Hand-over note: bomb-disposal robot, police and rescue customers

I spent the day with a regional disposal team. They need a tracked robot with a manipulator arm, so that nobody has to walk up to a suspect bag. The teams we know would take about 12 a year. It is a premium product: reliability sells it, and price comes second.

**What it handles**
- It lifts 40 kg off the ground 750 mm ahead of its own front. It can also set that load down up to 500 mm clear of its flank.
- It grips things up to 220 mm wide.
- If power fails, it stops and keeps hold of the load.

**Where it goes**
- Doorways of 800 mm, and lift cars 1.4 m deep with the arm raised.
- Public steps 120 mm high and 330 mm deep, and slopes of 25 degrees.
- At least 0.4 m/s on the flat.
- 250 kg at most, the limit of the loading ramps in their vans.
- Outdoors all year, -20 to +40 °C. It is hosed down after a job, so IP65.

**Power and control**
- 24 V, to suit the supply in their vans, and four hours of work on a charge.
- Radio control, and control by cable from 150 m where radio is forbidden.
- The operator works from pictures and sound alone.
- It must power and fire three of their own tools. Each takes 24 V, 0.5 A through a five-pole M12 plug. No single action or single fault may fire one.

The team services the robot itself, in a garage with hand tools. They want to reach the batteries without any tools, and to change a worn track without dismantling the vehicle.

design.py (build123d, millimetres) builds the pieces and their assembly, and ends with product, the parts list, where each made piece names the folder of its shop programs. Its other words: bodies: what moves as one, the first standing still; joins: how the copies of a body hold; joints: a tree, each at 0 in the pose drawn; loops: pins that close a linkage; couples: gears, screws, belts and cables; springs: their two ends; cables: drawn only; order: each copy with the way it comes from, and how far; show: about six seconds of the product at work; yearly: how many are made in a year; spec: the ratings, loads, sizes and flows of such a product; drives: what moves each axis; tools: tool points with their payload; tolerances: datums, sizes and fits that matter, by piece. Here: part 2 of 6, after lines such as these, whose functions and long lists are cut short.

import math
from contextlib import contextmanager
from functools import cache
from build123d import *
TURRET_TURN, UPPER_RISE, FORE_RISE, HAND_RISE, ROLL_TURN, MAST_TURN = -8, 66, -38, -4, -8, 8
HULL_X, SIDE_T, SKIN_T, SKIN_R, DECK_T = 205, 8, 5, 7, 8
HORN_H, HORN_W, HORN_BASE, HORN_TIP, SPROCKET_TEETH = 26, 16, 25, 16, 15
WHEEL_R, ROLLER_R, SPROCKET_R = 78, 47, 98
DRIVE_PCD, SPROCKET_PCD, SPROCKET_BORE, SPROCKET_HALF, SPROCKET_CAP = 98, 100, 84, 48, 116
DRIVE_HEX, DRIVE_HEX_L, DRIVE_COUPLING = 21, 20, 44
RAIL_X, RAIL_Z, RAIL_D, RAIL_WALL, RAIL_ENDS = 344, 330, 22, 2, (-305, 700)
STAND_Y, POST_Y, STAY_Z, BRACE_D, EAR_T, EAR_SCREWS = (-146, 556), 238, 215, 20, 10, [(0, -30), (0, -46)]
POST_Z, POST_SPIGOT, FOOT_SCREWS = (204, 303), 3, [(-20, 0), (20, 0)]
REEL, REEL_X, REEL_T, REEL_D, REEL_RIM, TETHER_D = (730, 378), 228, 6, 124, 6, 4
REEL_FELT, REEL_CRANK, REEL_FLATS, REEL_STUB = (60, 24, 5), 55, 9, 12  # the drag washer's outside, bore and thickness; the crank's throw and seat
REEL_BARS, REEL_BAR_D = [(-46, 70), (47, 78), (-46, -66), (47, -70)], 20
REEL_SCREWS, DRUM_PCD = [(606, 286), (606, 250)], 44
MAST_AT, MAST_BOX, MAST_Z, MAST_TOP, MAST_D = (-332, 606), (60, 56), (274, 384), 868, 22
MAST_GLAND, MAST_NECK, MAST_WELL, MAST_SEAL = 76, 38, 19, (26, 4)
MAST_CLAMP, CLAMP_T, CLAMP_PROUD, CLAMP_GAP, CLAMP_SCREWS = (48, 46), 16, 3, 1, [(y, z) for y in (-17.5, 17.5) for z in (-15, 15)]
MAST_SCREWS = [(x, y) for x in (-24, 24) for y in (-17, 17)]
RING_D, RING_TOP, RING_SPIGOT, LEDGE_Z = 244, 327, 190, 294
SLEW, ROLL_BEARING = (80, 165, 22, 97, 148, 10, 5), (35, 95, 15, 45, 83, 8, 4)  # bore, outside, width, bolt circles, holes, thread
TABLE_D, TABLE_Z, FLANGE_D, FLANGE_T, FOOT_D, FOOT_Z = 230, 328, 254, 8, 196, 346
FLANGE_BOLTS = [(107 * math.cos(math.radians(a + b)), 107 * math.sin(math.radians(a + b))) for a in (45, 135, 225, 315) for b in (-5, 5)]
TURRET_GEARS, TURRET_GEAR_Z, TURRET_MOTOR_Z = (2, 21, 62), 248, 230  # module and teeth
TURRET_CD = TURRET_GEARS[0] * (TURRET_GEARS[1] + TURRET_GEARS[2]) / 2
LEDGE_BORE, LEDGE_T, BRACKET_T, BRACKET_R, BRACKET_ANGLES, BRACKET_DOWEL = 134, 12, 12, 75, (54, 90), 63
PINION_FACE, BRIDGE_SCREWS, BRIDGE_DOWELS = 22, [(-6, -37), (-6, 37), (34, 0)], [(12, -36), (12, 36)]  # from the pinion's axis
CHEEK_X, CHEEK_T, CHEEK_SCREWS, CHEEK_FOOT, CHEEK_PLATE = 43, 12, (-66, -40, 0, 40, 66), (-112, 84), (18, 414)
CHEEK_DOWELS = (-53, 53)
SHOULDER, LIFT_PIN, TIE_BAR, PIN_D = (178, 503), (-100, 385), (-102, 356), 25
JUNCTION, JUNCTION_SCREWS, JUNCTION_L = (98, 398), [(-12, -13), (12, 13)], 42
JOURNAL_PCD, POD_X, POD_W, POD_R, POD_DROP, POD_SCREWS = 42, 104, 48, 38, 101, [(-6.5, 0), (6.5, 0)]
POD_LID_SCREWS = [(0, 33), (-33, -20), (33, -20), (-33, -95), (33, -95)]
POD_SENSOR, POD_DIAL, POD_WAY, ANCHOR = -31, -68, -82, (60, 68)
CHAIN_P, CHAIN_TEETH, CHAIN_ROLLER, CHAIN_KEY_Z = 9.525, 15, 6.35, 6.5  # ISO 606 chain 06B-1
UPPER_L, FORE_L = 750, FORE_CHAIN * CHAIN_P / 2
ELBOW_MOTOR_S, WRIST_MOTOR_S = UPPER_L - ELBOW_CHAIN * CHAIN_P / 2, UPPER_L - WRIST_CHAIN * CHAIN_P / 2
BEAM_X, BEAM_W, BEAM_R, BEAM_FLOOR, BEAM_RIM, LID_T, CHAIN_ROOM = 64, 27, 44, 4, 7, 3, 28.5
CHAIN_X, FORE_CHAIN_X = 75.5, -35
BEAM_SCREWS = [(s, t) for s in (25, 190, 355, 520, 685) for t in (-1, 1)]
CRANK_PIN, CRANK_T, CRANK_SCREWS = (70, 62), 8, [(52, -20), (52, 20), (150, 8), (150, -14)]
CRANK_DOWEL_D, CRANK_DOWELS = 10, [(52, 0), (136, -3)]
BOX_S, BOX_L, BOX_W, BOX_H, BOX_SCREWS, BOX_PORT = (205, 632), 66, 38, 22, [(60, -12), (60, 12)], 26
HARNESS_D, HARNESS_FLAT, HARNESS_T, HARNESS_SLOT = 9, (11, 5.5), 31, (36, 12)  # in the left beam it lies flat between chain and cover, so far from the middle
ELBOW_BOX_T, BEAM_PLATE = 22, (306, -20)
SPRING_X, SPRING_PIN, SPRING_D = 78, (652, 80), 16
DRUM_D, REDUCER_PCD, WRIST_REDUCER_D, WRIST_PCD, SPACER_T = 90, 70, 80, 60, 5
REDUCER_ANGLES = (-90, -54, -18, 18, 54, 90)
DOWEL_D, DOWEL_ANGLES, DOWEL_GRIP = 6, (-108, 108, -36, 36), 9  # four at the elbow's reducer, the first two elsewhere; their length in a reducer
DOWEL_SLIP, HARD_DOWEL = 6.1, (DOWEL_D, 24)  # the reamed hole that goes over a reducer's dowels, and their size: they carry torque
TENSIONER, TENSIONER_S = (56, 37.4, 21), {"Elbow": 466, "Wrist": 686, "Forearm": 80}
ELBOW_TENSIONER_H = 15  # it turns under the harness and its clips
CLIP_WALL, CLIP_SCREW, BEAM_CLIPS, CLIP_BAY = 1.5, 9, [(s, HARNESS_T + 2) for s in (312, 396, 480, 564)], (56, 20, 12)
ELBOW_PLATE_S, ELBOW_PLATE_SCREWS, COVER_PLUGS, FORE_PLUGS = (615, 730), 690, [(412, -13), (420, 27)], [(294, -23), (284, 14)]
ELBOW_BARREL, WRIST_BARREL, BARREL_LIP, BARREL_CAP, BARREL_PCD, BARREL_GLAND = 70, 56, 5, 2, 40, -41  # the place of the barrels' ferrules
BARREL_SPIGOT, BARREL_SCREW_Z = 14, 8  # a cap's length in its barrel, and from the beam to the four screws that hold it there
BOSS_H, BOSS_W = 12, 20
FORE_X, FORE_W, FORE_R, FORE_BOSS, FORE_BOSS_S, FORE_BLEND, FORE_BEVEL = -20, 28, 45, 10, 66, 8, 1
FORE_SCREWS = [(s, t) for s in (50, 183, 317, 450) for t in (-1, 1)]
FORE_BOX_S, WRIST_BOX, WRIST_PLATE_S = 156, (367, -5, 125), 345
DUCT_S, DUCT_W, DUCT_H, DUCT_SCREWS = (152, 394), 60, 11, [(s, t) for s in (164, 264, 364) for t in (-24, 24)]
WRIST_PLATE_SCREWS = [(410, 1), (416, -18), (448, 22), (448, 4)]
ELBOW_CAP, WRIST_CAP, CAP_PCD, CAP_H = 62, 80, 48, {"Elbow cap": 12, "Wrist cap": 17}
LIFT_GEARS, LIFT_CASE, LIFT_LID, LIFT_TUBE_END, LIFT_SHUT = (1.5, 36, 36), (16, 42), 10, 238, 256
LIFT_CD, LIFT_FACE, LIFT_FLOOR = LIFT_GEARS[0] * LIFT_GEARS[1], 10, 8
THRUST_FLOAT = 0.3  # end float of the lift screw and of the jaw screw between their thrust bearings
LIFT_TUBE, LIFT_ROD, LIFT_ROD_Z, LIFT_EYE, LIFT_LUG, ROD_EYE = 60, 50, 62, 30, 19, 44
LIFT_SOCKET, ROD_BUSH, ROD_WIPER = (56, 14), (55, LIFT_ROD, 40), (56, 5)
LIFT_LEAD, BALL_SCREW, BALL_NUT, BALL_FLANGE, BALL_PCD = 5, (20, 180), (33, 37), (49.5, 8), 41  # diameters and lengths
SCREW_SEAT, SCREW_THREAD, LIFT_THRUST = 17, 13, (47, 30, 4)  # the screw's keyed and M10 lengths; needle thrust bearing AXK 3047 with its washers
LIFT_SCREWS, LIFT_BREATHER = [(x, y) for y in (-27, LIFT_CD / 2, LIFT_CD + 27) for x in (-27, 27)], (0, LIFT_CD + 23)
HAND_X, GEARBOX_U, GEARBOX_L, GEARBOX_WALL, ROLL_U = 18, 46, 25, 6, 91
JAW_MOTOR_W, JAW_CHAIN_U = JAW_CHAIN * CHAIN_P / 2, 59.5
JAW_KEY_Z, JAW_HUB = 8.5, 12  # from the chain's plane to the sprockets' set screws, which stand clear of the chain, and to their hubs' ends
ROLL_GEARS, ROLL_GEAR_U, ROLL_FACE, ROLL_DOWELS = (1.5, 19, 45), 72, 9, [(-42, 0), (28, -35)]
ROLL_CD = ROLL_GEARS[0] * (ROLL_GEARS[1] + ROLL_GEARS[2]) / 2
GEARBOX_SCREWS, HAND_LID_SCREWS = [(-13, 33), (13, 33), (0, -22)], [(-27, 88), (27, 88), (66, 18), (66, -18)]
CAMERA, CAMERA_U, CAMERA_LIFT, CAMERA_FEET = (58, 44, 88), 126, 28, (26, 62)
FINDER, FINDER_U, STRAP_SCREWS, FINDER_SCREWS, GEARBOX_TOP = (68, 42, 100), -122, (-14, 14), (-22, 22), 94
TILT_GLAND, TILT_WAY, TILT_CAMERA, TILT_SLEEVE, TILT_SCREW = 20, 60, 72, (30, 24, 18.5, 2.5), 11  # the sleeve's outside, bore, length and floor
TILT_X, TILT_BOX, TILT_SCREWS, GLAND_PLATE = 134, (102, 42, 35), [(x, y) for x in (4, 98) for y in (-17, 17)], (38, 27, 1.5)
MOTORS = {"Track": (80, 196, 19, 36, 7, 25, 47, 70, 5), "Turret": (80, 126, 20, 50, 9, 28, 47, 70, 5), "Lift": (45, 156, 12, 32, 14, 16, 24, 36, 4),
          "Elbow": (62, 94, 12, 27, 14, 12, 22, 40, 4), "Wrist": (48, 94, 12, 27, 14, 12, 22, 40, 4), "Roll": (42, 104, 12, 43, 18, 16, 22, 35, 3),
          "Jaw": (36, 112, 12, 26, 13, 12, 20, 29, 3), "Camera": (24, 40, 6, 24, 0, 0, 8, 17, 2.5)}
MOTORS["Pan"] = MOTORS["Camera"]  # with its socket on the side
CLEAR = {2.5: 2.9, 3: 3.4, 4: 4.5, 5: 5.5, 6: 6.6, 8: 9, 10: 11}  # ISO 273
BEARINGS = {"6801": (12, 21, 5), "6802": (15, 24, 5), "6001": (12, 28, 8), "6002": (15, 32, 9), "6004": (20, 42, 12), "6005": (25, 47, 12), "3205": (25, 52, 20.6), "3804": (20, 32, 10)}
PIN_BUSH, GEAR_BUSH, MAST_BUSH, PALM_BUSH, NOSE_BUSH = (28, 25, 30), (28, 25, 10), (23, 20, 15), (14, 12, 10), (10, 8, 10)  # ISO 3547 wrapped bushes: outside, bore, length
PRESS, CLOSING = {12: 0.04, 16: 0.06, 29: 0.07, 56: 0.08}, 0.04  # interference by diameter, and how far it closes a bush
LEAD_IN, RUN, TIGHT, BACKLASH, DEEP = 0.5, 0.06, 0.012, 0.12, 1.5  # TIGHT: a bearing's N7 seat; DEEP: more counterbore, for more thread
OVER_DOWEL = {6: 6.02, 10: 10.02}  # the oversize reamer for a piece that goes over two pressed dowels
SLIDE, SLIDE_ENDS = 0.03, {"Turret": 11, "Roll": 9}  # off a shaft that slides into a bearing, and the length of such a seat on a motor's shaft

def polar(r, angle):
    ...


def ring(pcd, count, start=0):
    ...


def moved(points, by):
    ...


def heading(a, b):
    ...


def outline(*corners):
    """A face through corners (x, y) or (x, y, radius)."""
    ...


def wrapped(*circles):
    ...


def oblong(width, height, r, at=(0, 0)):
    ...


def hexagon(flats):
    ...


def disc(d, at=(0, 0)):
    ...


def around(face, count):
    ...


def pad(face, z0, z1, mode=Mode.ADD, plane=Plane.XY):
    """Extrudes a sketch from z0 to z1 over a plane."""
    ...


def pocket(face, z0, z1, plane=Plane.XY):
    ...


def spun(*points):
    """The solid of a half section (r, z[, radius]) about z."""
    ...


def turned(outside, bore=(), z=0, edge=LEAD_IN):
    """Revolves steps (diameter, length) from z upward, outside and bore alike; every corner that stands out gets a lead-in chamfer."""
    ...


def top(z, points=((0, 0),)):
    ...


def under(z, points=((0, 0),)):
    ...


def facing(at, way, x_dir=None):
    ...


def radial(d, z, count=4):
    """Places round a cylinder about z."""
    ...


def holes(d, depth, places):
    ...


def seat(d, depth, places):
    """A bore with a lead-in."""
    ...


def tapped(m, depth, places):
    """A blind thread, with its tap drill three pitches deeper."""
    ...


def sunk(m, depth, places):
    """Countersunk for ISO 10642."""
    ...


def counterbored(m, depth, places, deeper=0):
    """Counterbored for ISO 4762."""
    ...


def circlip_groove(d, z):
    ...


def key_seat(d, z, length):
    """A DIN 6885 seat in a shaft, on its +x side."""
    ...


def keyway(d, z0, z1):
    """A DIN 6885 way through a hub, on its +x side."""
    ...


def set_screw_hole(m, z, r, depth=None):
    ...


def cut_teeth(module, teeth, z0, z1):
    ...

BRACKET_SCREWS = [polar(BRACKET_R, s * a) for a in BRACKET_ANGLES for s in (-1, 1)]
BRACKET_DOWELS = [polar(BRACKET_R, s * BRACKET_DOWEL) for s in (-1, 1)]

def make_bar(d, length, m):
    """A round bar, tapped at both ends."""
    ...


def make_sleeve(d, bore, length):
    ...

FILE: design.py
def make_sprocket_hub():
    with BuildPart() as part:
        turned([(SPROCKET_BORE - RUN, 76), (SPROCKET_CAP - 1, 7)], [(66, 54), (DRIVE_HEX - 0.5, DRIVE_HEX_L), (36, 0)], -54, 0.2)
        pocket(hexagon(DRIVE_HEX), 0, DRIVE_HEX_L)
        holes(CLEAR[6], 7, top(29, ring(SPROCKET_PCD, 6)))
    return part.part


def make_sprocket_half(outer):
    depth = SPROCKET_R - HORN_H - 2
    notch = outline((SPROCKET_R + 9, -HORN_BASE / 2 - 4), (SPROCKET_R + 9, HORN_BASE / 2 + 4), (depth, HORN_TIP / 2 + 1.5, 4.5), (depth, -HORN_TIP / 2 - 1.5, 4.5))
    with BuildPart() as part:
        add(spun((SPROCKET_BORE / 2, 0), (SPROCKET_R, 0), (SPROCKET_R, SPROCKET_HALF - 5), (SPROCKET_R - 5, SPROCKET_HALF), (SPROCKET_BORE / 2, SPROCKET_HALF)))
        pocket(around(notch, SPROCKET_TEETH), 0, HORN_W / 2 + 2)
        if outer:
            holes(SPROCKET_CAP, 12, top(SPROCKET_HALF))
            holes(CLEAR[6], SPROCKET_HALF, top(SPROCKET_HALF, ring(SPROCKET_PCD, 6)))
        else:
            tapped(6, 25, under(0, ring(SPROCKET_PCD, 6)))
    return part.part


def make_outer_sprocket():
    return make_sprocket_half(True)


def make_inner_sprocket():
    return make_sprocket_half(False)


def make_sprocket_cap():
    with BuildPart() as part:
        pad(disc(SPROCKET_CAP - 1), 0, 5)
        sunk(6, 5, top(5, ring(SPROCKET_PCD, 6)))
    return part.part


# ======== Guard rails, reel and mast
BRACE_L = RAIL_X - HULL_X - EAR_T


def make_tube(d, length, cope=0):
    """Tube along z; a coped one saddles a tube that crosses along y at its far end."""
    with BuildPart() as part:
        turned([(d, length - (cope > 0) * 5)], [(d - 2 * RAIL_WALL, 0)], edge=0)
        if cope:
            holes(cope, 2 * d, [facing((0, d, length), (0, 1, 0))])
    return part.part


def make_rail():
    return make_tube(RAIL_D, RAIL_ENDS[1] - RAIL_ENDS[0])


def make_rail_brace():
    return make_tube(BRACE_D, BRACE_L, RAIL_D)


def make_rail_post():
    return make_tube(RAIL_D, POST_Z[1] - POST_Z[0])


POST_BORE = RAIL_D - 2 * RAIL_WALL


def make_rail_stub():
    length = RAIL_Z - POST_Z[1]
    with BuildPart() as part:  # the post unbolts from it, so that the track can be slipped on and off under the rail
        turned([(POST_BORE - 0.3, POST_SPIGOT), (RAIL_D - 1, length - 5)], z=-POST_SPIGOT, edge=0.3)
        holes(RAIL_D, 2 * RAIL_D, [facing((0, RAIL_D, length), (0, 1, 0))])
        tapped(8, 13, under(-POST_SPIGOT))
    return part.part


def make_post_cap():
    with BuildPart() as part:
        turned([(RAIL_D, 3), (POST_BORE - 0.3, POST_SPIGOT)], [(CLEAR[8], 0)], -3, 0.3)
    return part.part


def make_rail_ear():
    with BuildPart() as part:
        pad(wrapped((0, 0, 19), (*EAR_SCREWS[1], 11)), 0, EAR_T)
        holes(CLEAR[6], EAR_T, top(EAR_T, EAR_SCREWS))
    return part.part


def make_rail_foot():
    with BuildPart() as part:
        pad(oblong(62, 32, 16), 0, EAR_T)
        holes(CLEAR[6], EAR_T, top(EAR_T, FOOT_SCREWS))
    return part.part


def make_reel_plate():
    with BuildPart() as part:
        pad(wrapped(*[(*REEL_BARS[k], 16) for k in (0, 2, 3, 1)]), 0, REEL_T)
        holes(CLEAR[6], REEL_T, top(REEL_T, REEL_BARS))
        holes(16, REEL_T, top(REEL_T))
    return part.part


def make_reel_bush():
    with BuildPart() as part:
        turned([(16 + PRESS[16], REEL_T), (20, 2)], [(12 + CLOSING, 0)], -REEL_T, 0.3)
    return part.part


def make_reel_bar():
    return make_bar(REEL_BAR_D, 2 * REEL_X, 6)


def make_reel_bracket():
    bars = moved(REEL_BARS[2:], REEL)
    with BuildPart() as part:
        pad(wrapped((*REEL_SCREWS[1], 13), (bars[0][0] + 20, bars[0][1] - 95, -60), (*bars[1], 16), (*bars[0], 16), (*REEL_SCREWS[0], 13)) - disc(REEL_D + 6, REEL), 0, REEL_T)
        holes(CLEAR[6], REEL_T, top(REEL_T, REEL_SCREWS))
        holes(REEL_BAR_D + 0.3, REEL_T, top(REEL_T, bars))
    return part.part


def make_reel_flange():
    with BuildPart() as part:  # the slip ring's lead leaves through its bore
        turned([(REEL_D + 2 * REEL_RIM, 4), (20, 2), (REEL_STUB - RUN, REEL_T + 6)], [(8, 0)])
        sunk(4, 4, top(4, ring(DRUM_PCD, 3)))  # flush, under the drag washer
    return part.part


CRANK_SEAT = REEL_T + 13  # from the drum's end


def make_crank_flange():
    end = CRANK_SEAT + REEL_T - 0.3
    with BuildPart() as part:
        turned([(REEL_D + 2 * REEL_RIM, 4), (20, 2), (REEL_STUB - RUN, end - 6)], edge=0.3)
        pocket(disc(REEL_STUB + 4) - oblong(2 * REEL_STUB, REEL_FLATS - RUN, 0), CRANK_SEAT, end)
        sunk(4, 4, top(4, ring(DRUM_PCD, 3)))  # flush, under the drag washer
        tapped(6, 12, top(end))
    return part.part


def make_reel_crank():
    with BuildPart() as part:
        pad(wrapped((0, 0, 16), (REEL_CRANK, 0, 9)), 0, REEL_T)
        pocket(oblong(REEL_STUB + 0.2, REEL_FLATS + 0.1, 1), 0, REEL_T)
        holes(6, REEL_T, top(REEL_T, [(REEL_CRANK, 0)]))
    return part.part


def make_drag_washer():
    outside, bore, thickness = REEL_FELT
    with BuildPart() as part:  # squeezed by 0.5, the two hold about 1 N m, or 15 N on the cable
        pad(disc(outside), 0, thickness)
        holes(bore, thickness, top(thickness))
    return part.part


MAST_GLANDS = [facing((MAST_BOX[0] / 2, 0, MAST_GLAND), (1, 0, 0)), facing((MAST_WELL, MAST_BOX[1] / 2, MAST_GLAND + 16), (0, 1, 0))]
MAST_SET_SCREW = 14
BOX_RAIL, RAIL_PLAY = (-RAIL_X - MAST_AT[0], RAIL_Z - MAST_Z[0]), 0.5  # the rail's (x, z) in the box, which slides on over its paint
CLAMP_PLACE = facing((CLAMP_T - CLAMP_PROUD - MAST_BOX[0] / 2, 0, BOX_RAIL[1]), (-1, 0, 0), (0, -1, 0))


def make_mast_box(recess=True):
    height = MAST_Z[1] - MAST_Z[0]
    with BuildPart() as part:
        pad(oblong(*MAST_BOX, 4), 0, height)
        pocket(oblong(40, 26, 10.5, (6, 0)), height - MOTORS["Pan"][1] - 1, height)  # for the pan motor and its plug
        pocket(oblong(24, 22, 10.5, (14, 0)), 44, height)  # the cables turn and are joined beside the rail
        holes(RAIL_D + RAIL_PLAY, MAST_BOX[1], [facing((BOX_RAIL[0] - RAIL_PLAY / 2, MAST_BOX[1] / 2, BOX_RAIL[1]), (0, 1, 0))])  # the clamp presses the rail against its inner side
        if recess:
            pocket(oblong(*MAST_CLAMP, 6.5), -CLAMP_GAP, CLAMP_T, Plane(CLAMP_PLACE))
        tapped(5, 12, [CLAMP_PLACE * p for p in top(-CLAMP_GAP, CLAMP_SCREWS)])
        holes(30, 34, under(0))  # lightening
        holes(12, 6, MAST_GLANDS[:1])
        holes(12, 20, MAST_GLANDS[1:])
        tapped(3, 8, top(height, MAST_SCREWS))
    return part.part


def make_mast_clamp():
    with BuildPart() as part:  # it stands clear of its recess's floor, so that its four screws squeeze the rail: 50 N m against turning
        pad(oblong(MAST_CLAMP[0] - 0.6, MAST_CLAMP[1] - 0.6, 6.2), 0, CLAMP_T)
        pocket(disc(RAIL_D, (0, CLAMP_PLACE.position.X - BOX_RAIL[0])), -MAST_CLAMP[0], MAST_CLAMP[0], Plane.YZ)
        counterbored(5, CLAMP_T, top(CLAMP_T, CLAMP_SCREWS), DEEP)
    return part.part


def make_mast_lid():
    with BuildPart() as part:
        turned([(74, 5), (36, 5), (29, MAST_NECK - 10)], [(MOTORS["Pan"][6], 5), (MAST_BUSH[0], MAST_NECK - 5 - MAST_SEAL[1]), (MAST_SEAL[0], 0)], edge=0.4)
        set_screw_hole(4, MAST_SET_SCREW, 14.5, 4)  # with its plug out, the key reaches the spigot's set screw
        sunk(3, 5, top(5, MAST_SCREWS))
        holes(CLEAR[2.5], 5, top(5, ring(MOTORS["Pan"][7], 4, 45)))
    return part.part


def make_mast_spigot():
    with BuildPart() as part:  # it turns in the lid's bush, which takes the pole's bending off the motor
        turned([(MAST_BUSH[1] - RUN, MAST_NECK - 6.8), (27, 2.8), (MAST_D - 2 * RAIL_WALL - 0.3, 20)], [(6, 20), (0, 0)], 7)
        set_screw_hole(4, MAST_SET_SCREW, MAST_BUSH[1] / 2)
    return part.part


MAST_POLE = (MAST_Z[1] + MAST_NECK + 3, MAST_TOP - 70)


def make_mast_pole():
    return make_tube(MAST_D, MAST_POLE[1] - MAST_POLE[0])


def make_mast_collar():
    with BuildPart() as part:
        turned([(28, 46), (19, 5), (24, 45), (14, 14)], [(MAST_D + 0.2, 40), (0, 0)], edge=1)
        tapped(6, 12, top(110))
    return part.part


def make_mast_table():
    with BuildPart() as part:
        turned([(72, 8), (50, 8)])
        sunk(6, 16, top(16))
        holes(CLEAR[4], 16, top(16, [(0, y - sum(CAMERA_FEET) / 2) for y in CAMERA_FEET]))
    return part.part


# ======== Turret
def make_turret_table():
    with BuildPart() as part:
        turned([(SLEW[0] - RUN, 6), (112, 2), (TABLE_D, 3), (TABLE_D - 3.8, 4), (TABLE_D, 3), (70 - RUN, 3)], [(50, 0)], -18)
        counterbored(5, 12, top(0, ring(SLEW[3], SLEW[5])))
        holes(6, 10, top(0, FLANGE_BOLTS))
    return part.part


CHEEK_FEET, CHEEK_PINS = ([(s * (CHEEK_X + CHEEK_T / 2), y) for s in (-1, 1) for y in row] for row in (CHEEK_SCREWS, CHEEK_DOWELS))


def make_turret_flange():
    with BuildPart() as part:
        turned([(FLANGE_D, FLANGE_T), (FOOT_D, FOOT_Z - TABLE_Z - FLANGE_T)], [(70, 4), (50, 0)], edge=1)
        holes(CLEAR[6], FLANGE_T, top(FLANGE_T, FLANGE_BOLTS))
        counterbored(6, FOOT_Z - TABLE_Z, under(0, CHEEK_FEET))
        holes(DOWEL_D, FOOT_Z - TABLE_Z, under(0, CHEEK_PINS))
    return part.part


def make_turret_gear():
    module, _, teeth = TURRET_GEARS
    with BuildPart() as part:
        turned([(module * (teeth + 2), 20), (112, LEDGE_Z - TURRET_GEAR_Z - 20), (SLEW[0] - RUN, 5)], [(70, 0)], edge=0.4)
        cut_teeth(module, teeth, 0, 20)
        holes(CLEAR[5], LEDGE_Z - TURRET_GEAR_Z, under(0, ring(SLEW[3], SLEW[5])))
    return part.part


def make_pinion(module, teeth, face, bore, hub_d, hub_l):
    with BuildPart() as part:
        turned([(hub_d, hub_l), (module * (teeth + 2), face)], [(bore, 0)], -hub_l, 0.3)
        cut_teeth(module, teeth, 0, face)
        keyway(bore, -hub_l, face)
        set_screw_hole(4, -hub_l / 2, hub_d / 2)
    return part.part


def make_turret_pinion():
    return make_pinion(*TURRET_GEARS[:2], PINION_FACE, MOTORS["Turret"][2], 36, 10)


def make_lift_gear():
    return make_pinion(*LIFT_GEARS[:2], LIFT_FACE, 12, 28, 8)


def make_roll_pinion():
    return make_pinion(*ROLL_GEARS[:2], ROLL_FACE, 12, 24, 9)


def motor_face(motor, depth, at=(0, 0)):
    """The pilot bore and countersunk screw holes for a motor under z = 0."""
    holes(MOTORS[motor][6], depth, top(depth, [at]))
    sunk(MOTORS[motor][8], depth, top(depth, moved(ring(MOTORS[motor][7], 4, 45), at)))


BRACKET_H = LEDGE_Z - LEDGE_T - TURRET_MOTOR_Z

def make_motor_bracket():
    half = [(TURRET_CD + 46, 34, 30), (52, 88, 30), (-14, 88, 5), (-14, 62, 5), (34, 34, 20)]
    pillar = (disc(2 * BRACKET_R + 20) - disc(2 * BRACKET_R - 18)) & outline((0, 0), polar(120, BRACKET_ANGLES[0] - 7), polar(120, BRACKET_ANGLES[1] + 7))
    with BuildPart() as part:  # it hangs from the turret's ring on two dowels, which set the gears' centres
        pad(outline(*half, *[(x, -y, r) for x, y, r in half[::-1]]), 0, BRACKET_T)
        for turn in (0, -sum(BRACKET_ANGLES)):
            pad(pillar.rotate(Axis.Z, turn), BRACKET_T, BRACKET_H)
        motor_face("Turret", BRACKET_T, (TURRET_CD, 0))
        tapped(5, 16, top(BRACKET_H, BRACKET_SCREWS))
        holes(DOWEL_D, 15, top(BRACKET_H, BRACKET_DOWELS))
        tapped(6, BRACKET_T, top(BRACKET_T, moved(BRIDGE_SCREWS, (TURRET_CD, 0))))
        holes(DOWEL_D, BRACKET_T, top(BRACKET_T, moved(BRIDGE_DOWELS, (TURRET_CD, 0))))
    return part.part


BRIDGE_H, BRIDGE_ROOM = BRACKET_H - BRACKET_T - 1, TURRET_GEAR_Z + PINION_FACE - TURRET_MOTOR_Z - BRACKET_T


def make_pinion_bridge():
    (module, _, teeth), (_, outside, width) = TURRET_GEARS, BEARINGS["3804"]
    half = [(44, 12, 8), (20, 45, 8), (module * (teeth + 2) / 2 + 0.5 - TURRET_CD, 45, 5)]  # the turret's gear is lowered past its straight side
    with BuildPart() as part:  # its bearing carries the shaft's end, and two thirds of the 5 kN on the teeth at the peak
        pad(outline(*half, *[(x, -y, r) for x, y, r in half[::-1]]), 0, BRIDGE_H)
        pocket(disc(50) + oblong(30, 50, 0, (-15, 0)), 0, BRIDGE_ROOM)
        seat(outside - TIGHT, width, under(BRIDGE_ROOM))
        holes(outside - 3, BRIDGE_H, under(0))
        counterbored(6, BRIDGE_H, top(BRIDGE_H, BRIDGE_SCREWS), 2 * DEEP)
        holes(OVER_DOWEL[DOWEL_D], 13, under(0, BRIDGE_DOWELS))
    return part.part


def make_cheek():
    with BuildPart() as part:
        pad(wrapped(*[(y, FOOT_Z + 4, 4) for y in CHEEK_FOOT], (*SHOULDER, 40), (*LIFT_PIN, 20)), 0, CHEEK_T)
        holes(25, CHEEK_T, top(CHEEK_T, [SHOULDER]))
        holes(PIN_D, CHEEK_T, top(CHEEK_T, [LIFT_PIN]))
        holes(CLEAR[5], CHEEK_T, top(CHEEK_T, [TIE_BAR]))
        holes(14, CHEEK_T, top(CHEEK_T, [JUNCTION]))
        holes(5, CHEEK_T, top(CHEEK_T, moved(ring(JOURNAL_PCD, 4), SHOULDER)))
        holes(4, CHEEK_T, top(CHEEK_T, moved(JUNCTION_SCREWS + [(-x, y) for x, y in JUNCTION_SCREWS], JUNCTION)))
        tapped(6, 16, [facing((y, FOOT_Z, CHEEK_T / 2), (0, -1, 0)) for y in CHEEK_SCREWS])
        holes(OVER_DOWEL[DOWEL_D], 13, [facing((y, FOOT_Z, CHEEK_T / 2), (0, -1, 0)) for y in CHEEK_DOWELS])  # the milled foot and two dowels put both cheeks' bores in line
    return part.part


def make_tie_bar():
    return make_bar(14, 2 * CHEEK_X, 5)


def make_shoulder_journal():
    length = POD_X - 4 - CHEEK_X - 0.2
    with BuildPart() as part:
        turned([(54, 6), (25, length)], z=-6)
        sunk(5, 6, under(-6, ring(JOURNAL_PCD, 4)))
        tapped(5, 14, top(length, POD_SCREWS))
    return part.part


def make_inner_shoulder_sleeve():
    return make_sleeve(32, 25.1, BEAM_X + BEAM_W - BEARINGS["3205"][2] - CHEEK_X - CHEEK_T)


def make_outer_shoulder_sleeve():
    return make_sleeve(32, 25.1, POD_X - 4 - BEAM_X - BEAM_W)


def make_spring_arm():
    with BuildPart() as part:
        pad(wrapped((0, 0, 24), (*ANCHOR, 9)), 0, 4)
        holes(CLEAR[5], 4, top(4, POD_SCREWS + [ANCHOR]))
    return part.part


def make_spring_anchor():
    length = POD_X - 4 - SPRING_X + 4
    with BuildPart() as part:
        turned([(12, length - 5.5), (8, 3), (12, 2.5)], edge=0.3)
        tapped(5, 9, under(0))
    return part.part


def make_spring_post():
    with BuildPart() as part:
        turned([(12, SPRING_PIN[1] - BEAM_R - 1.5), (8, 3), (12, 2.5)], [(CLEAR[5], 0)], edge=0.3)
    return part.part


def pod_outline(inset):
    return outline((-POD_R + inset, -POD_DROP + inset, 7), (POD_R - inset, -POD_DROP + inset, 7), (POD_R - inset, POD_R - inset, POD_R - inset), (-POD_R + inset, POD_R - inset, POD_R - inset))


def make_pod():
    with BuildPart() as part:
        pad(pod_outline(0), 0, POD_W)
        pocket(pod_outline(10), 4, POD_W)
        holes(CLEAR[5], 4, top(4, POD_SCREWS))
        holes(8, 4, top(4, [(0, POD_SENSOR), (0, POD_WAY)]))  # for the angle sensor and the cable
        tapped(4, 6, [facing((s * POD_R, -2, z), (s, 0, 0)) for s in (-1, 1) for z in (9, 21)] + [facing((0, POD_R, z), (0, 1, 0)) for z in (9, 21)])
        tapped(3, 8, top(POD_W, POD_LID_SCREWS))
        holes(12, 10, [facing((0, -POD_DROP, POD_W / 2), (0, -1, 0))])
    return part.part


def make_pod_lid():
    with BuildPart() as part:
        pad(pod_outline(0), 0, LID_T)
        sunk(3, LID_T, top(LID_T, POD_LID_SCREWS))
        holes(36, LID_T, top(LID_T, [(0, POD_DIAL)]))
    return part.part


def make_junction_box():
    with BuildPart() as part:
        pad(oblong(36, 40, 3), 0, JUNCTION_L)
        holes(14, JUNCTION_L - 8, under(0))
        holes(12, 10, top(JUNCTION_L))
        counterbored(4, JUNCTION_L, top(JUNCTION_L, JUNCTION_SCREWS))
    return part.part


# ======== Shoulder actuator
LIFT_TOP = LIFT_CASE[1] + LIFT_LID
CRANK_AT = moved([polar(math.hypot(*CRANK_PIN), 180 - UPPER_RISE - heading((0, 0), CRANK_PIN))], SHOULDER)[0]
LIFT_OUT = math.dist(LIFT_PIN, CRANK_AT) - LIFT_SHUT


def lift_outline():
    return oblong(68, LIFT_CD + 68, 6, (0, LIFT_CD / 2))


LIFT_GEAR_Z = LIFT_CASE[0] + LIFT_FLOOR + LIFT_THRUST[2]


def make_lift_case():
    floor = LIFT_CASE[0] + LIFT_FLOOR
    with BuildPart() as part:
        pad(lift_outline(), *LIFT_CASE)
        pad(outline((-LIFT_LUG, LIFT_CASE[0]), (-LIFT_LUG, -LIFT_LUG, LIFT_LUG - 1), (LIFT_LUG, -LIFT_LUG, LIFT_LUG - 1), (LIFT_LUG, LIFT_CASE[0])), -LIFT_EYE / 2, LIFT_EYE / 2, plane=Plane.YZ)
        pocket(disc(60) + disc(60, (0, LIFT_CD)) + oblong(36, LIFT_CD, 0, (0, LIFT_CD / 2)), floor, LIFT_CASE[1])  # room for the gears
        holes(30, 5, top(floor, [(0, LIFT_CD)]))
        holes(20, 3, top(floor))
        holes(12, LIFT_FLOOR, under(LIFT_CASE[0], [LIFT_BREATHER]))
        holes(PIN_BUSH[0], LIFT_EYE, [facing((LIFT_EYE / 2, 0, 0), (1, 0, 0))])
        tapped(5, 13, top(LIFT_CASE[1], LIFT_SCREWS))
    return part.part


def make_lift_lid():
    socket, depth = LIFT_SOCKET
    with BuildPart() as part:  # z = 0 is the face under the motor and the tube
        pad(lift_outline(), 0, LIFT_LID)
        pad(oblong(68, 68, 6) - disc(MOTORS["Lift"][0] + 1, (0, LIFT_CD)), -depth, 0)  # the tube's socket
        seat(socket, depth, under(-depth))
        motor_face("Lift", LIFT_LID, (0, LIFT_CD))
        seat(GEAR_BUSH[0], LIFT_LID, under(0))
        holes(3.5, LIFT_LID, top(LIFT_LID, [(0, 1 - LIFT_ROD / 2)]))  # the tube breathes through the case
        counterbored(5, LIFT_LID + depth, under(-depth, LIFT_SCREWS[:4]))
        counterbored(5, LIFT_LID, under(0, LIFT_SCREWS[4:]))
    return part.part


def make_screw_gear(stock=0):
    """stock is what the lathe leaves on the journal, which is ground after hardening."""
    module, _, teeth = LIFT_GEARS
    hub, face, end = (LIFT_THRUST[1] - RUN, LIFT_THRUST[2] - 0.3), LIFT_FACE - THRUST_FLOAT, LIFT_TOP - LIFT_GEAR_Z
    with BuildPart() as part:  # it lies between two thrust bearings, and takes the screw's push on its end and its pull on the lock nut
        turned([hub, (module * (teeth + 2), face), hub, (GEAR_BUSH[1] - RUN + stock, end - face - hub[1])], [(24, hub[1] + end - SCREW_SEAT), (0, 0)], -hub[1], 0.3)
        seat(12, SCREW_SEAT, top(end))
        cut_teeth(module, teeth, 0, face)
        keyway(12, end - SCREW_SEAT - 1, end + 1)
    return part.part


def make_lift_tube():
    length, (socket, depth) = LIFT_TUBE_END - LIFT_TOP, LIFT_SOCKET
    with BuildPart() as part:  # it only guides the rod
        turned([(socket + PRESS[socket], depth + 0.5), (LIFT_TUBE, length - depth - 22.5), (LIFT_TUBE + 4, 22)], [(LIFT_ROD + 1, length - ROD_BUSH[2] - ROD_WIPER[1]), (ROD_BUSH[0], ROD_BUSH[2]), (ROD_WIPER[0], 0)])
    return part.part


def make_lift_rod():
    length, shank = LIFT_SHUT - LIFT_ROD_Z, LIFT_TUBE_END - LIFT_ROD_Z
    with BuildPart() as part:
        turned([(LIFT_ROD - RUN, shank), (ROD_EYE, length - shank + ROD_EYE / 2)], [(BALL_NUT[0], BALL_NUT[1] + 1), (31, shank - BALL_NUT[1] - 2), (0, 0)])  # hollow for the nut and the screw
        holes(PIN_BUSH[0], ROD_EYE, [facing((ROD_EYE / 2, 0, length), (1, 0, 0))])
        tapped(4, 10, under(0, ring(BALL_PCD, 6)))
    return part.part


def make_lift_pin():
    return make_bar(PIN_D - RUN, 2 * (CHEEK_X + CHEEK_T) + 0.2, 6)


def make_rod_pin():
    return make_bar(PIN_D - RUN, 2 * BEAM_X + 0.2, 6)


def make_pin_washer():
    with BuildPart() as part:
        pad(disc(32), 0, 2)
        holes(CLEAR[6], 2, top(2))
    return part.part


def make_lift_sleeve():
    return make_sleeve(30, PIN_D + 0.1, CHEEK_X - LIFT_EYE / 2 - 0.2)


def make_rod_sleeve():
    return make_sleeve(30, PIN_D + 0.1, BEAM_X - CRANK_T - ROD_EYE / 2 - 0.2)


def make_shoulder_crank():
    with BuildPart() as part:
        pad(wrapped((*CRANK_SCREWS[0], 11), (*CRANK_SCREWS[3], 11), (*CRANK_SCREWS[2], 11), (*CRANK_PIN, 21), (*CRANK_SCREWS[1], 11)), 0, CRANK_T)
        pocket(outline((70, -12, 5), (132, -6, 4), (80, 36, 5)), 0, CRANK_T)
        holes(PIN_D, CRANK_T, top(CRANK_T, [CRANK_PIN]))
        holes(8, CRANK_T, top(CRANK_T, CRANK_SCREWS))
        holes(OVER_DOWEL[CRANK_DOWEL_D], CRANK_T, top(CRANK_T, CRANK_DOWELS))  # the dowels carry the lift into the beam, 6.5 kN on one at most; the screws only clamp
    return part.part


# ======== Upper arm; side is 1 on the left, where up is the piece's -y
COVER_HOLES = [(s, t * (BEAM_R - BEAM_RIM / 2)) for s, t in BEAM_SCREWS]
REDUCER_SCREWS = [polar(REDUCER_PCD / 2, a) for a in REDUCER_ANGLES]
REDUCER_DOWELS = [polar(REDUCER_PCD / 2, a) for a in DOWEL_ANGLES]
ELBOW_PLATE_HOLES = [(ELBOW_PLATE_SCREWS, t * (BEAM_R - BEAM_RIM / 2)) for t in (-1, 1)]


def link_outline(length, r):
    return oblong(length + 2 * r, 2 * r, r, (length / 2, 0))


def chain_room(start, end, half, closed):
    """A link's pocket: wide in the middle, narrow round the sprockets where the reducers' screws pass."""
    far = [(end - 45, half, 9), (end - 22, CHAIN_ROOM, 9), (end + CHAIN_ROOM, CHAIN_ROOM, CHAIN_ROOM)]
    near = [(start, half, 9)] if closed else [(start - CHAIN_ROOM, CHAIN_ROOM, CHAIN_ROOM), (start + 22, CHAIN_ROOM, 9), (start + 45, half, 9)]
    return outline(*near, *far, *[(x, -y, r) for x, y, r in (near + far)[::-1]])


def make_beam(side):
    flip = lambda points: [(s, -side * t) for s, t in points]
    driven, idle = (ELBOW_MOTOR_S, WRIST_MOTOR_S)[::side]
    with BuildPart() as part:
        pad(link_outline(UPPER_L, BEAM_R), 0, BEAM_W)
        pocket(chain_room(170, UPPER_L, BEAM_R - BEAM_RIM, True), BEAM_FLOOR, BEAM_W)  # for the chain and the cables
        pocket(oblong(52, 2 * (BEAM_R - BEAM_RIM), 9, (94, 0)), BEAM_FLOOR, BEAM_W)
        for s, _ in BEAM_CLIPS * (side > 0):  # bays in the rim take the clips
            pocket(oblong(*CLIP_BAY[:2], 9, (s, BEAM_R - BEAM_RIM / 2 - CLIP_BAY[1] / 2)), BEAM_W - CLIP_BAY[2], BEAM_W)
        seat(BEARINGS["3205"][1] - TIGHT, BEARINGS["3205"][2], top(BEAM_W))
        holes(44, BEAM_W, top(BEAM_W))
        counterbored(8, BEAM_W, top(BEAM_W, flip(CRANK_SCREWS)), DEEP)
        holes(CRANK_DOWEL_D, BEAM_W, top(BEAM_W, flip(CRANK_DOWELS)))
        motor_face("Elbow", BEAM_FLOOR, (driven, 0))
        sunk(4, BEAM_FLOOR, top(BEAM_FLOOR, moved(ring(BARREL_PCD, 4, 45), (idle, 0))))
        holes(22, BEAM_FLOOR, top(BEAM_FLOOR, [(idle, 0), (UPPER_L, 0)][: 1 + (side > 0)]))
        if side < 0:
            holes(18, BEAM_FLOOR, top(BEAM_FLOOR, [(UPPER_L, 0)]))
            tapped(3, 8, under(0, ELBOW_PLATE_HOLES))
        holes(DOWEL_D, 12, under(0, moved(REDUCER_DOWELS[: 3 + side], (UPPER_L, 0))))
        sunk(5, BEAM_FLOOR, under(0, [(TENSIONER_S["Elbow" if side > 0 else "Wrist"], 0)]))
        counterbored(6 if side > 0 else 5, BEAM_W, top(BEAM_W, moved(REDUCER_SCREWS, (UPPER_L, 0))), 0 if side > 0 else DEEP)
        tapped(3, 8, top(BEAM_W, COVER_HOLES))
        holes(5, BEAM_RIM, [facing((SPRING_PIN[0], -side * BEAM_R, SPRING_X - BEAM_X), (0, -side, 0))])
    return part.part


def make_left_beam():
    return make_beam(1)


def make_right_beam():
    return make_beam(-1)


def cover_boxes(left):
    return [(BOX_S[0], 0), (BOX_S[1], ELBOW_BOX_T * left)]


def harness_slot(s, t=0):
    return oblong(*HARNESS_SLOT, HARNESS_SLOT[1] / 2, (s, t))


def make_beam_cover(left=False):
    with BuildPart() as part:
        pad(link_outline(UPPER_L, BEAM_R), 0, LID_T)
        holes(44, LID_T, top(LID_T))
        holes(24, LID_T, top(LID_T, [(UPPER_L, 0)]))
        for s, t in zip(BOX_S, (0, HARNESS_T * left)):
            pocket(harness_slot(s + BOX_PORT, t), 0, LID_T)
        holes(3, LID_T, top(LID_T, [p for at in cover_boxes(left) for p in moved(BOX_SCREWS, at)] + moved(ring(CAP_PCD, 4, 45), (UPPER_L, 0)) + COVER_PLUGS * (not left)))
        sunk(3, LID_T, top(LID_T, COVER_HOLES + moved(BEAM_CLIPS, (0, -CLIP_SCREW)) * left))
    return part.part


def make_left_beam_cover():
    return make_beam_cover(left=True)


def make_elbow_plate():
    start, end = ELBOW_PLATE_S
    with BuildPart() as part:
        pad(oblong(end - start, 2 * BEAM_R, 1, ((start + end) / 2, 0)) - disc(2 * BEAM_R + 1, (UPPER_L, 0)) - disc(WRIST_BARREL + 1, (WRIST_MOTOR_S, 0)), -LID_T, 0)
        holes(13, LID_T, top(0, [(TENSIONER_S["Wrist"], 0)]))
        sunk(3, LID_T, under(-LID_T, ELBOW_PLATE_HOLES))
    return part.part


def make_chain_tensioner(height=TENSIONER[2]):
    length, width, _ = TENSIONER
    with BuildPart() as part:  # it lies between the strands; turned and clamped by its screw, it spreads both
        pad(oblong(length, width, 18), 0, height)
        tapped(5, 14, under(0))
    return part.part


def make_elbow_tensioner():
    return make_chain_tensioner(ELBOW_TENSIONER_H)


def make_cable_clip():
    width, thickness = HARNESS_FLAT
    start, end, height = -width / 2 - CLIP_WALL, CLIP_SCREW + 4, thickness + CLIP_WALL
    with BuildPart() as part:  # it holds the harness against the cover, and the chain passes under it, slack or spread
        pad(outline((start, 0), (end, 0), (end, height), (start, height, 4)), -5, 5, plane=Plane.YZ)
        pocket(oblong(width, 2 * thickness, thickness / 2), -5, 5, Plane.YZ)
        holes(3, height, under(0, [(0, CLIP_SCREW)]))
    return part.part


def make_conduit_box():
    with BuildPart() as part:
        pad(outline((0, 0), (BOX_L, 0), (BOX_L, 3), (BOX_L - 12, 3, 3.5), (14, BOX_H, 6), (0, BOX_H)), -BOX_W / 2, BOX_W / 2, plane=Plane.XZ)
        for end, depth in ((20, 16.5), (30, 13), (44, 6)):  # room for the harness to bend, or for its cores to turn
            pocket(oblong(end - 7, BOX_W - 8, 4.5, ((end + 7) / 2, 0)), 0, depth)
        holes(12, 7, [facing((0, 0, BOX_H / 2 - 1), (-1, 0, 0))])
        holes(CLEAR[3], 3, top(3, BOX_SCREWS))
    return part.part


def make_barrel(d, gland):
    length = 2 * BEAM_X - BARREL_CAP
    with BuildPart() as part:
        turned([(d, length)], [(0, BARREL_LIP), (d - 7, 0)])  # it holds a motor
        holes(MOTORS["Elbow"][6], BARREL_LIP, top(BARREL_LIP))
        holes(CLEAR[4], BARREL_LIP, top(BARREL_LIP, ring(MOTORS["Elbow"][7], 4, 45)))
        holes(12, 6, [facing((0, d / 2, BEAM_X - gland), (0, 1, 0))])
        sunk(4, 6, radial(d, 2 * BEAM_X - BARREL_SCREW_Z))
    return part.part


def make_elbow_barrel():
    return make_barrel(ELBOW_BARREL, BARREL_GLAND)


def make_wrist_barrel():
    return make_barrel(WRIST_BARREL, BARREL_GLAND)


def make_barrel_boss(saddle=True):
    r = ELBOW_BARREL / 2
    with BuildPart() as part:  # z runs out from the barrel's axis, x along it
        pad(outline((-10, r - 3), (26, r - 3), (26, r + 2), (9, r + BOSS_H, 2), (-10, r + BOSS_H, 1)), -BOSS_W / 2, BOSS_W / 2, plane=Plane.XZ)
        if saddle:
            pocket(disc(ELBOW_BARREL), -11, 27, Plane.YZ)
        holes(12, BOSS_H + 3, top(r + BOSS_H))
    return part.part


def make_barrel_cap(d):
    spigot = d - 7 - RUN
    with BuildPart() as part:  # through it the barrel ties one beam to the other
        turned([(d, BARREL_CAP), (spigot, BARREL_SPIGOT)], [(20, 0)])
        tapped(4, 10, under(0, ring(BARREL_PCD, 4, 45)) + radial(spigot, BARREL_SCREW_Z))
    return part.part


def make_elbow_barrel_cap():
    return make_barrel_cap(ELBOW_BARREL)


def make_wrist_barrel_cap():
    return make_barrel_cap(WRIST_BARREL)


def make_elbow_spacer():
    with BuildPart() as part:
        pad(disc(2 * BEAM_R), 0, SPACER_T)
        holes(22, SPACER_T, top(SPACER_T))
        holes(CLEAR[6], SPACER_T, top(SPACER_T, REDUCER_SCREWS))
        holes(DOWEL_D, SPACER_T, top(SPACER_T, REDUCER_DOWELS))  # drilled and reamed in one pass with the left beam
    return part.part


def make_elbow_journal():
    with BuildPart() as part:
        turned([(2 * BEAM_R, SPACER_T), (31, 1), (25 - SLIDE, 12)], [(21 - TIGHT, 5), (16, 0)], edge=0.3)
        holes(5, SPACER_T, top(SPACER_T, REDUCER_SCREWS))
        holes(OVER_DOWEL[DOWEL_D], SPACER_T, top(SPACER_T, REDUCER_DOWELS[:2]))
    return part.part


def make_bearing_cap(d, height):
    with BuildPart() as part:
        add(spun((0, height), (0, 7), (8, 7), (8, 5), ((21 - TIGHT) / 2, 5), ((21 - TIGHT) / 2, 0.4), (10.9, 0), (d / 2, 0), (d / 2, 3.5), (d / 2 - 1.5, 5), (19, 5), (16, height - 2), (7, height - 2), (6, height)))
        holes(5, height - 7, top(height))  # for the grease plug
        holes(CLEAR[3], 5, top(5, ring(CAP_PCD, 4, 45)))
    return part.part


def make_elbow_cap():
    return make_bearing_cap(ELBOW_CAP, CAP_H["Elbow cap"])


def make_wrist_cap():
    return make_bearing_cap(WRIST_CAP, CAP_H["Wrist cap"])


JACK_X = (-BEAM_X - BEAM_W - LID_T - 5, FORE_CHAIN_X + 11)
JACK_CLIPS = (-BEAM_X - 1 - JACK_X[0], 5)  # against its two bearings


def make_jack_shaft():
    with BuildPart() as part:
        turned([(12 - SLIDE, JACK_X[1] - JACK_X[0])])
        for x in (-CHAIN_X - 10, FORE_CHAIN_X - 2):
            key_seat(12, x - JACK_X[0], 12)
        for z in JACK_CLIPS:
            circlip_groove(12, z - 0.05)
    return part.part


def make_chain_sprocket(hub=10.35, key_z=CHAIN_KEY_Z):
    pitch_r = CHAIN_P / 2 / math.sin(math.pi / CHAIN_TEETH)
    gap = wrapped((pitch_r, 0, CHAIN_ROLLER / 2 + 0.1), (pitch_r + 4, 0, CHAIN_ROLLER / 2 + 1.7))
    with BuildPart() as part:
        turned([(49, 5.3), (28, hub - 2.65)], [(12, 0)], -2.65)
        pocket(around(gap, CHAIN_TEETH), -2.65, 2.65)
        keyway(12, -2.65, hub)
        set_screw_hole(4, key_z, 14)
    return part.part


def make_jaw_sprocket():
    return make_chain_sprocket(JAW_HUB, JAW_KEY_Z)


def make_tilt_stub():
    length = TILT_X - TILT_SLEEVE[3] - 2 - BEAM_X - BEAM_W - LID_T
    with BuildPart() as part:
        turned([(ELBOW_CAP, 5), (36, 9), (TILT_SLEEVE[1] - RUN, length - 14)], [(21 - TIGHT, 5), (16, 2), (0, length - 25), (6, 0)], edge=0.4)
        holes(CLEAR[3], 5, top(5, ring(CAP_PCD, 4, 45)))
        set_screw_hole(4, TILT_X - TILT_SCREW - BEAM_X - BEAM_W - LID_T, TILT_SLEEVE[1] / 2)
    return part.part


def make_tilt_sleeve():
    outside, bore, length, floor = TILT_SLEEVE
    with BuildPart() as part:  # it rides on the stub, and takes the box's weight off the motor's shaft
        turned([(outside, length)], [(7, floor), (bore, 0)], edge=0.3)
        holes(CLEAR[2.5], floor, top(floor, ring(MOTORS["Camera"][7], 4)))
        holes(CLEAR[3], 4, [facing((*polar(outside / 2, UPPER_RISE), TILT_SCREW), (*polar(1, UPPER_RISE), 0))])  # the key reaches the stub's set screw
    return part.part


TILT_FRONT = -TILT_BOX[1] / 2 - GLAND_PLATE[2]


def make_tilt_box():
    length, width, height = TILT_BOX
    with BuildPart() as part:
        pad(oblong(length, width, 3, (length / 2, 0)), 0, height)
        pad(outline((3, -width / 2), (4.5, TILT_FRONT), (1.5 + GLAND_PLATE[0], TILT_FRONT), (5.5 + GLAND_PLATE[0], -width / 2)), height - GLAND_PLATE[1], height)
        pocket(oblong(length - 16, width - 9, 4.5, (length / 2, 0)), 2, height)
        tapped(3, 8, top(height, TILT_SCREWS))
        end = Plane((0, 0, height / 2 + 1), x_dir=(0, 1, 0), z_dir=(-1, 0, 0)).location
        holes(MOTORS["Camera"][6], 8, [end])
        holes(CLEAR[2.5], 8, [end * p for p in top(0, ring(MOTORS["Camera"][7], 4))])
        holes(8, 2, top(2, [(TILT_WAY, 0)]))
        holes(12, 6.5, [facing((TILT_GLAND, TILT_FRONT, height / 2), (0, -1, 0))])
    return part.part


def make_tilt_lid():
    with BuildPart() as part:
        pad(oblong(*TILT_BOX[:2], 3, (TILT_BOX[0] / 2, 0)), 0, LID_T)
        sunk(3, LID_T, top(LID_T, TILT_SCREWS))
        holes(CLEAR[4], LID_T, top(LID_T, [(TILT_CAMERA, 0)]))
    return part.part


# ======== Forearm; z runs to the robot's right from the cover's face
FORE_RIM = FORE_R - BEAM_RIM / 2
FORE_BOLTS = [(-x, y) for x, y in REDUCER_SCREWS] + moved(REDUCER_SCREWS, (FORE_L, 0))
FORE_DOWELS = [(-x, y) for x, y in REDUCER_DOWELS] + moved(REDUCER_DOWELS[:2], (FORE_L, 0))
WRIST_BOX_PLACE = Pos(*WRIST_BOX[:2]) * Rot(0, 0, WRIST_BOX[2]) * Pos(-BOX_PORT, 0)
WRIST_BOX_SCREWS = [tuple((WRIST_BOX_PLACE * Pos(*p)).position)[:2] for p in BOX_SCREWS]

def make_forearm(blended=True):
    with BuildPart() as part:
        pad(link_outline(FORE_L, FORE_R), 0, FORE_W)
        if blended:
            chamfer(part.edges().group_by(Axis.Z)[-1], FORE_BEVEL)
        foot = FORE_BOSS_S + FORE_BLEND
        for end, height in ((FORE_BOSS_S, FORE_BOSS), (foot, FORE_BLEND)):
            pad(outline((-FORE_R, -FORE_R, FORE_R), (end, -FORE_R), (end, FORE_R), (-FORE_R, FORE_R, FORE_R)), 0, FORE_W + height)
        if blended:
            pocket(disc(2 * FORE_BLEND, (foot, FORE_W + FORE_BLEND)), -FORE_R, FORE_R, Plane.XZ)
        pocket(chain_room(0, FORE_L, FORE_R - BEAM_RIM, False), 0, FORE_W - BEAM_FLOOR)  # for the chain
        seat(47 - TIGHT, 12, top(FORE_W + FORE_BOSS))
        holes(41, FORE_BOSS + BEAM_FLOOR, top(FORE_W + FORE_BOSS))
        holes(16, BEAM_FLOOR, top(FORE_W, [(FORE_L, 0), WRIST_BOX[:2]]))
        counterbored(6, FORE_W + FORE_BOSS, top(FORE_W + FORE_BOSS, FORE_BOLTS[:6]))
        counterbored(6, FORE_W, top(FORE_W, FORE_BOLTS[6:]))
        holes(DOWEL_SLIP, 14, under(0, FORE_DOWELS))
        holes(4, BEAM_FLOOR, top(FORE_W, WRIST_PLATE_SCREWS))
        holes(3, BEAM_FLOOR, top(FORE_W, FORE_PLUGS))  # the chain is oiled here
        tapped(3, 8, under(0, [(s, t * FORE_RIM) for s, t in FORE_SCREWS]))
    return part.part


def make_forearm_cover():
    with BuildPart() as part:
        pad(link_outline(FORE_L, FORE_R), -LID_T, 0)
        holes(CLEAR[6], LID_T, top(0, FORE_BOLTS))
        holes(DOWEL_SLIP, LID_T, top(0, FORE_DOWELS[:4]))
        holes(CLEAR[DOWEL_D], LID_T, top(0, FORE_DOWELS[4:]))  # the elbow's dowels locate it; the wrist's pass freely
        holes(22, LID_T, top(0, [(FORE_L, 0)]))
        pocket(harness_slot(WRIST_BOX[0] - 12, WRIST_BOX[1]), -LID_T, 0)  # the harness crosses between the chain's strands
        holes(3, LID_T, top(0, DUCT_SCREWS))
        sunk(3, LID_T, under(-LID_T, [(s, t * FORE_RIM) for s, t in FORE_SCREWS]))
        holes(CLEAR[5], LID_T, top(0, [(TENSIONER_S["Forearm"], 0)]))
    return part.part


def make_forearm_duct():
    def plan(start, end, half):
        return outline((start, -half, 9), (end, -half, half), (end, half, half), (start, half, 9))
    with BuildPart() as part:  # the harness runs under it, outside the chain's room
        pad(plan(*DUCT_S, DUCT_W / 2), 0, DUCT_H)
        pocket(plan(FORE_BOX_S + BOX_L, DUCT_S[1] - 8, DUCT_W / 2 - 11) + oblong(80, HARNESS_SLOT[1], HARNESS_SLOT[1] / 2, (FORE_BOX_S + 48, 0)), 0, HARNESS_D + 0.5)
        pocket(harness_slot(FORE_BOX_S + BOX_PORT), 0, DUCT_H)
        holes(3, DUCT_H, top(DUCT_H, moved(BOX_SCREWS, (FORE_BOX_S, 0))))
        sunk(3, DUCT_H, top(DUCT_H, DUCT_SCREWS))
    return part.part


def make_wrist_plate():
    with BuildPart() as part:
        pad(outline((WRIST_PLATE_S, -FORE_R + 1, 5), (FORE_L + FORE_R - 1, -FORE_R + 1, FORE_R - 1), (FORE_L + FORE_R - 1, FORE_R - 1, FORE_R - 1), (WRIST_PLATE_S + 50, FORE_R - 1, 30), (WRIST_PLATE_S - 20, 30, 5)), 0, BEAM_FLOOR)
        holes(16, BEAM_FLOOR, top(BEAM_FLOOR, [(FORE_L, 0), WRIST_BOX[:2]]))
        holes(3, BEAM_FLOOR, top(BEAM_FLOOR, WRIST_BOX_SCREWS + moved(ring(CAP_PCD, 4, 45), (FORE_L, 0))))
        sunk(4, BEAM_FLOOR, top(BEAM_FLOOR, WRIST_PLATE_SCREWS))
    return part.part


# ======== Hand
WRIST_X, WRIST_W = FORE_X + LID_T + 5, 51
ROLL_SCREWS = ring(ROLL_BEARING[4], 8, 22.5)
ROLL_INTO_LID, ROLL_INTO_BOX = ROLL_SCREWS[1:3], ROLL_SCREWS[3:7]


def make_wrist_housing():
    with BuildPart() as part:  # x runs back, z to the left
        pad(wrapped((0, 0, 43), (-GEARBOX_U + 3, 39, 3), (-GEARBOX_U + 3, -39, 3)), 0, WRIST_W)
        seat(WRIST_REDUCER_D, WRIST_W - 6, under(0))
        sunk(5, 6, top(WRIST_W, ring(WRIST_PCD, 6)))
        tapped(5, 7.5, [facing((-GEARBOX_U, w, HAND_X + x - WRIST_X), (-1, 0, 0)) for x, w in GEARBOX_SCREWS])
    return part.part


def hand_outline():
    return outline((-33, GEARBOX_TOP, 5), (-33, 36, 9), (-48, 21, 30), (-48, -48, 47), (36, -48, 22), (44, -25, 9), (73, -25, 7), (73, 25, 7), (42, 25, 9), (33, 38, 9), (33, GEARBOX_TOP, 5))


ROLL_PLUG = facing((73, 0, ROLL_GEAR_U - 4.5 - GEARBOX_U), (1, 0, 0))
JAW_PLUG, JAW_ACCESS = (facing((0, w, JAW_CHAIN_U + JAW_KEY_Z - GEARBOX_U), (0, s, 0)) for w, s in ((-48, -1), (GEARBOX_TOP, 1)))
ROLL_ROOM = ROLL_GEAR_U + ROLL_FACE + 0.5 - GEARBOX_U - GEARBOX_L


def make_hand_gearbox():
    with BuildPart() as part:
        pad(hand_outline(), 0, GEARBOX_L)
        pocket(link_outline(JAW_MOTOR_W, 28.5).rotate(Axis.Z, 90), GEARBOX_WALL, GEARBOX_L)  # for the jaws' chain
        pad(disc(22), GEARBOX_WALL, JAW_CHAIN_U - 3 - GEARBOX_U)  # the loose sprocket rests here while the jaw screw enters it
        holes(4, 20, [JAW_PLUG])  # a key reaches each sprocket's set screw: from below, with the plug out, and from above, with the finder's strap off
        holes(CLEAR[3], 4, [JAW_ACCESS])
        holes(DOWEL_D, 12, top(GEARBOX_L, ROLL_DOWELS))
        holes(25, 9.5, top(GEARBOX_L, [(ROLL_CD, 0)]))
        motor_face("Jaw", GEARBOX_WALL, (0, JAW_MOTOR_W))
        motor_face("Roll", GEARBOX_L, (ROLL_CD, 0))
        holes(4, 16, [ROLL_PLUG])  # with its plug out, the key reaches the pinion's set screw
        sunk(5, GEARBOX_WALL, top(GEARBOX_WALL, GEARBOX_SCREWS))
        tapped(4, 12, top(GEARBOX_L, HAND_LID_SCREWS + ROLL_INTO_BOX))
        holes(4, GEARBOX_TOP - JAW_MOTOR_W - 20, [facing((x, GEARBOX_TOP, 12), (0, 1, 0)) for x in STRAP_SCREWS])
    return part.part
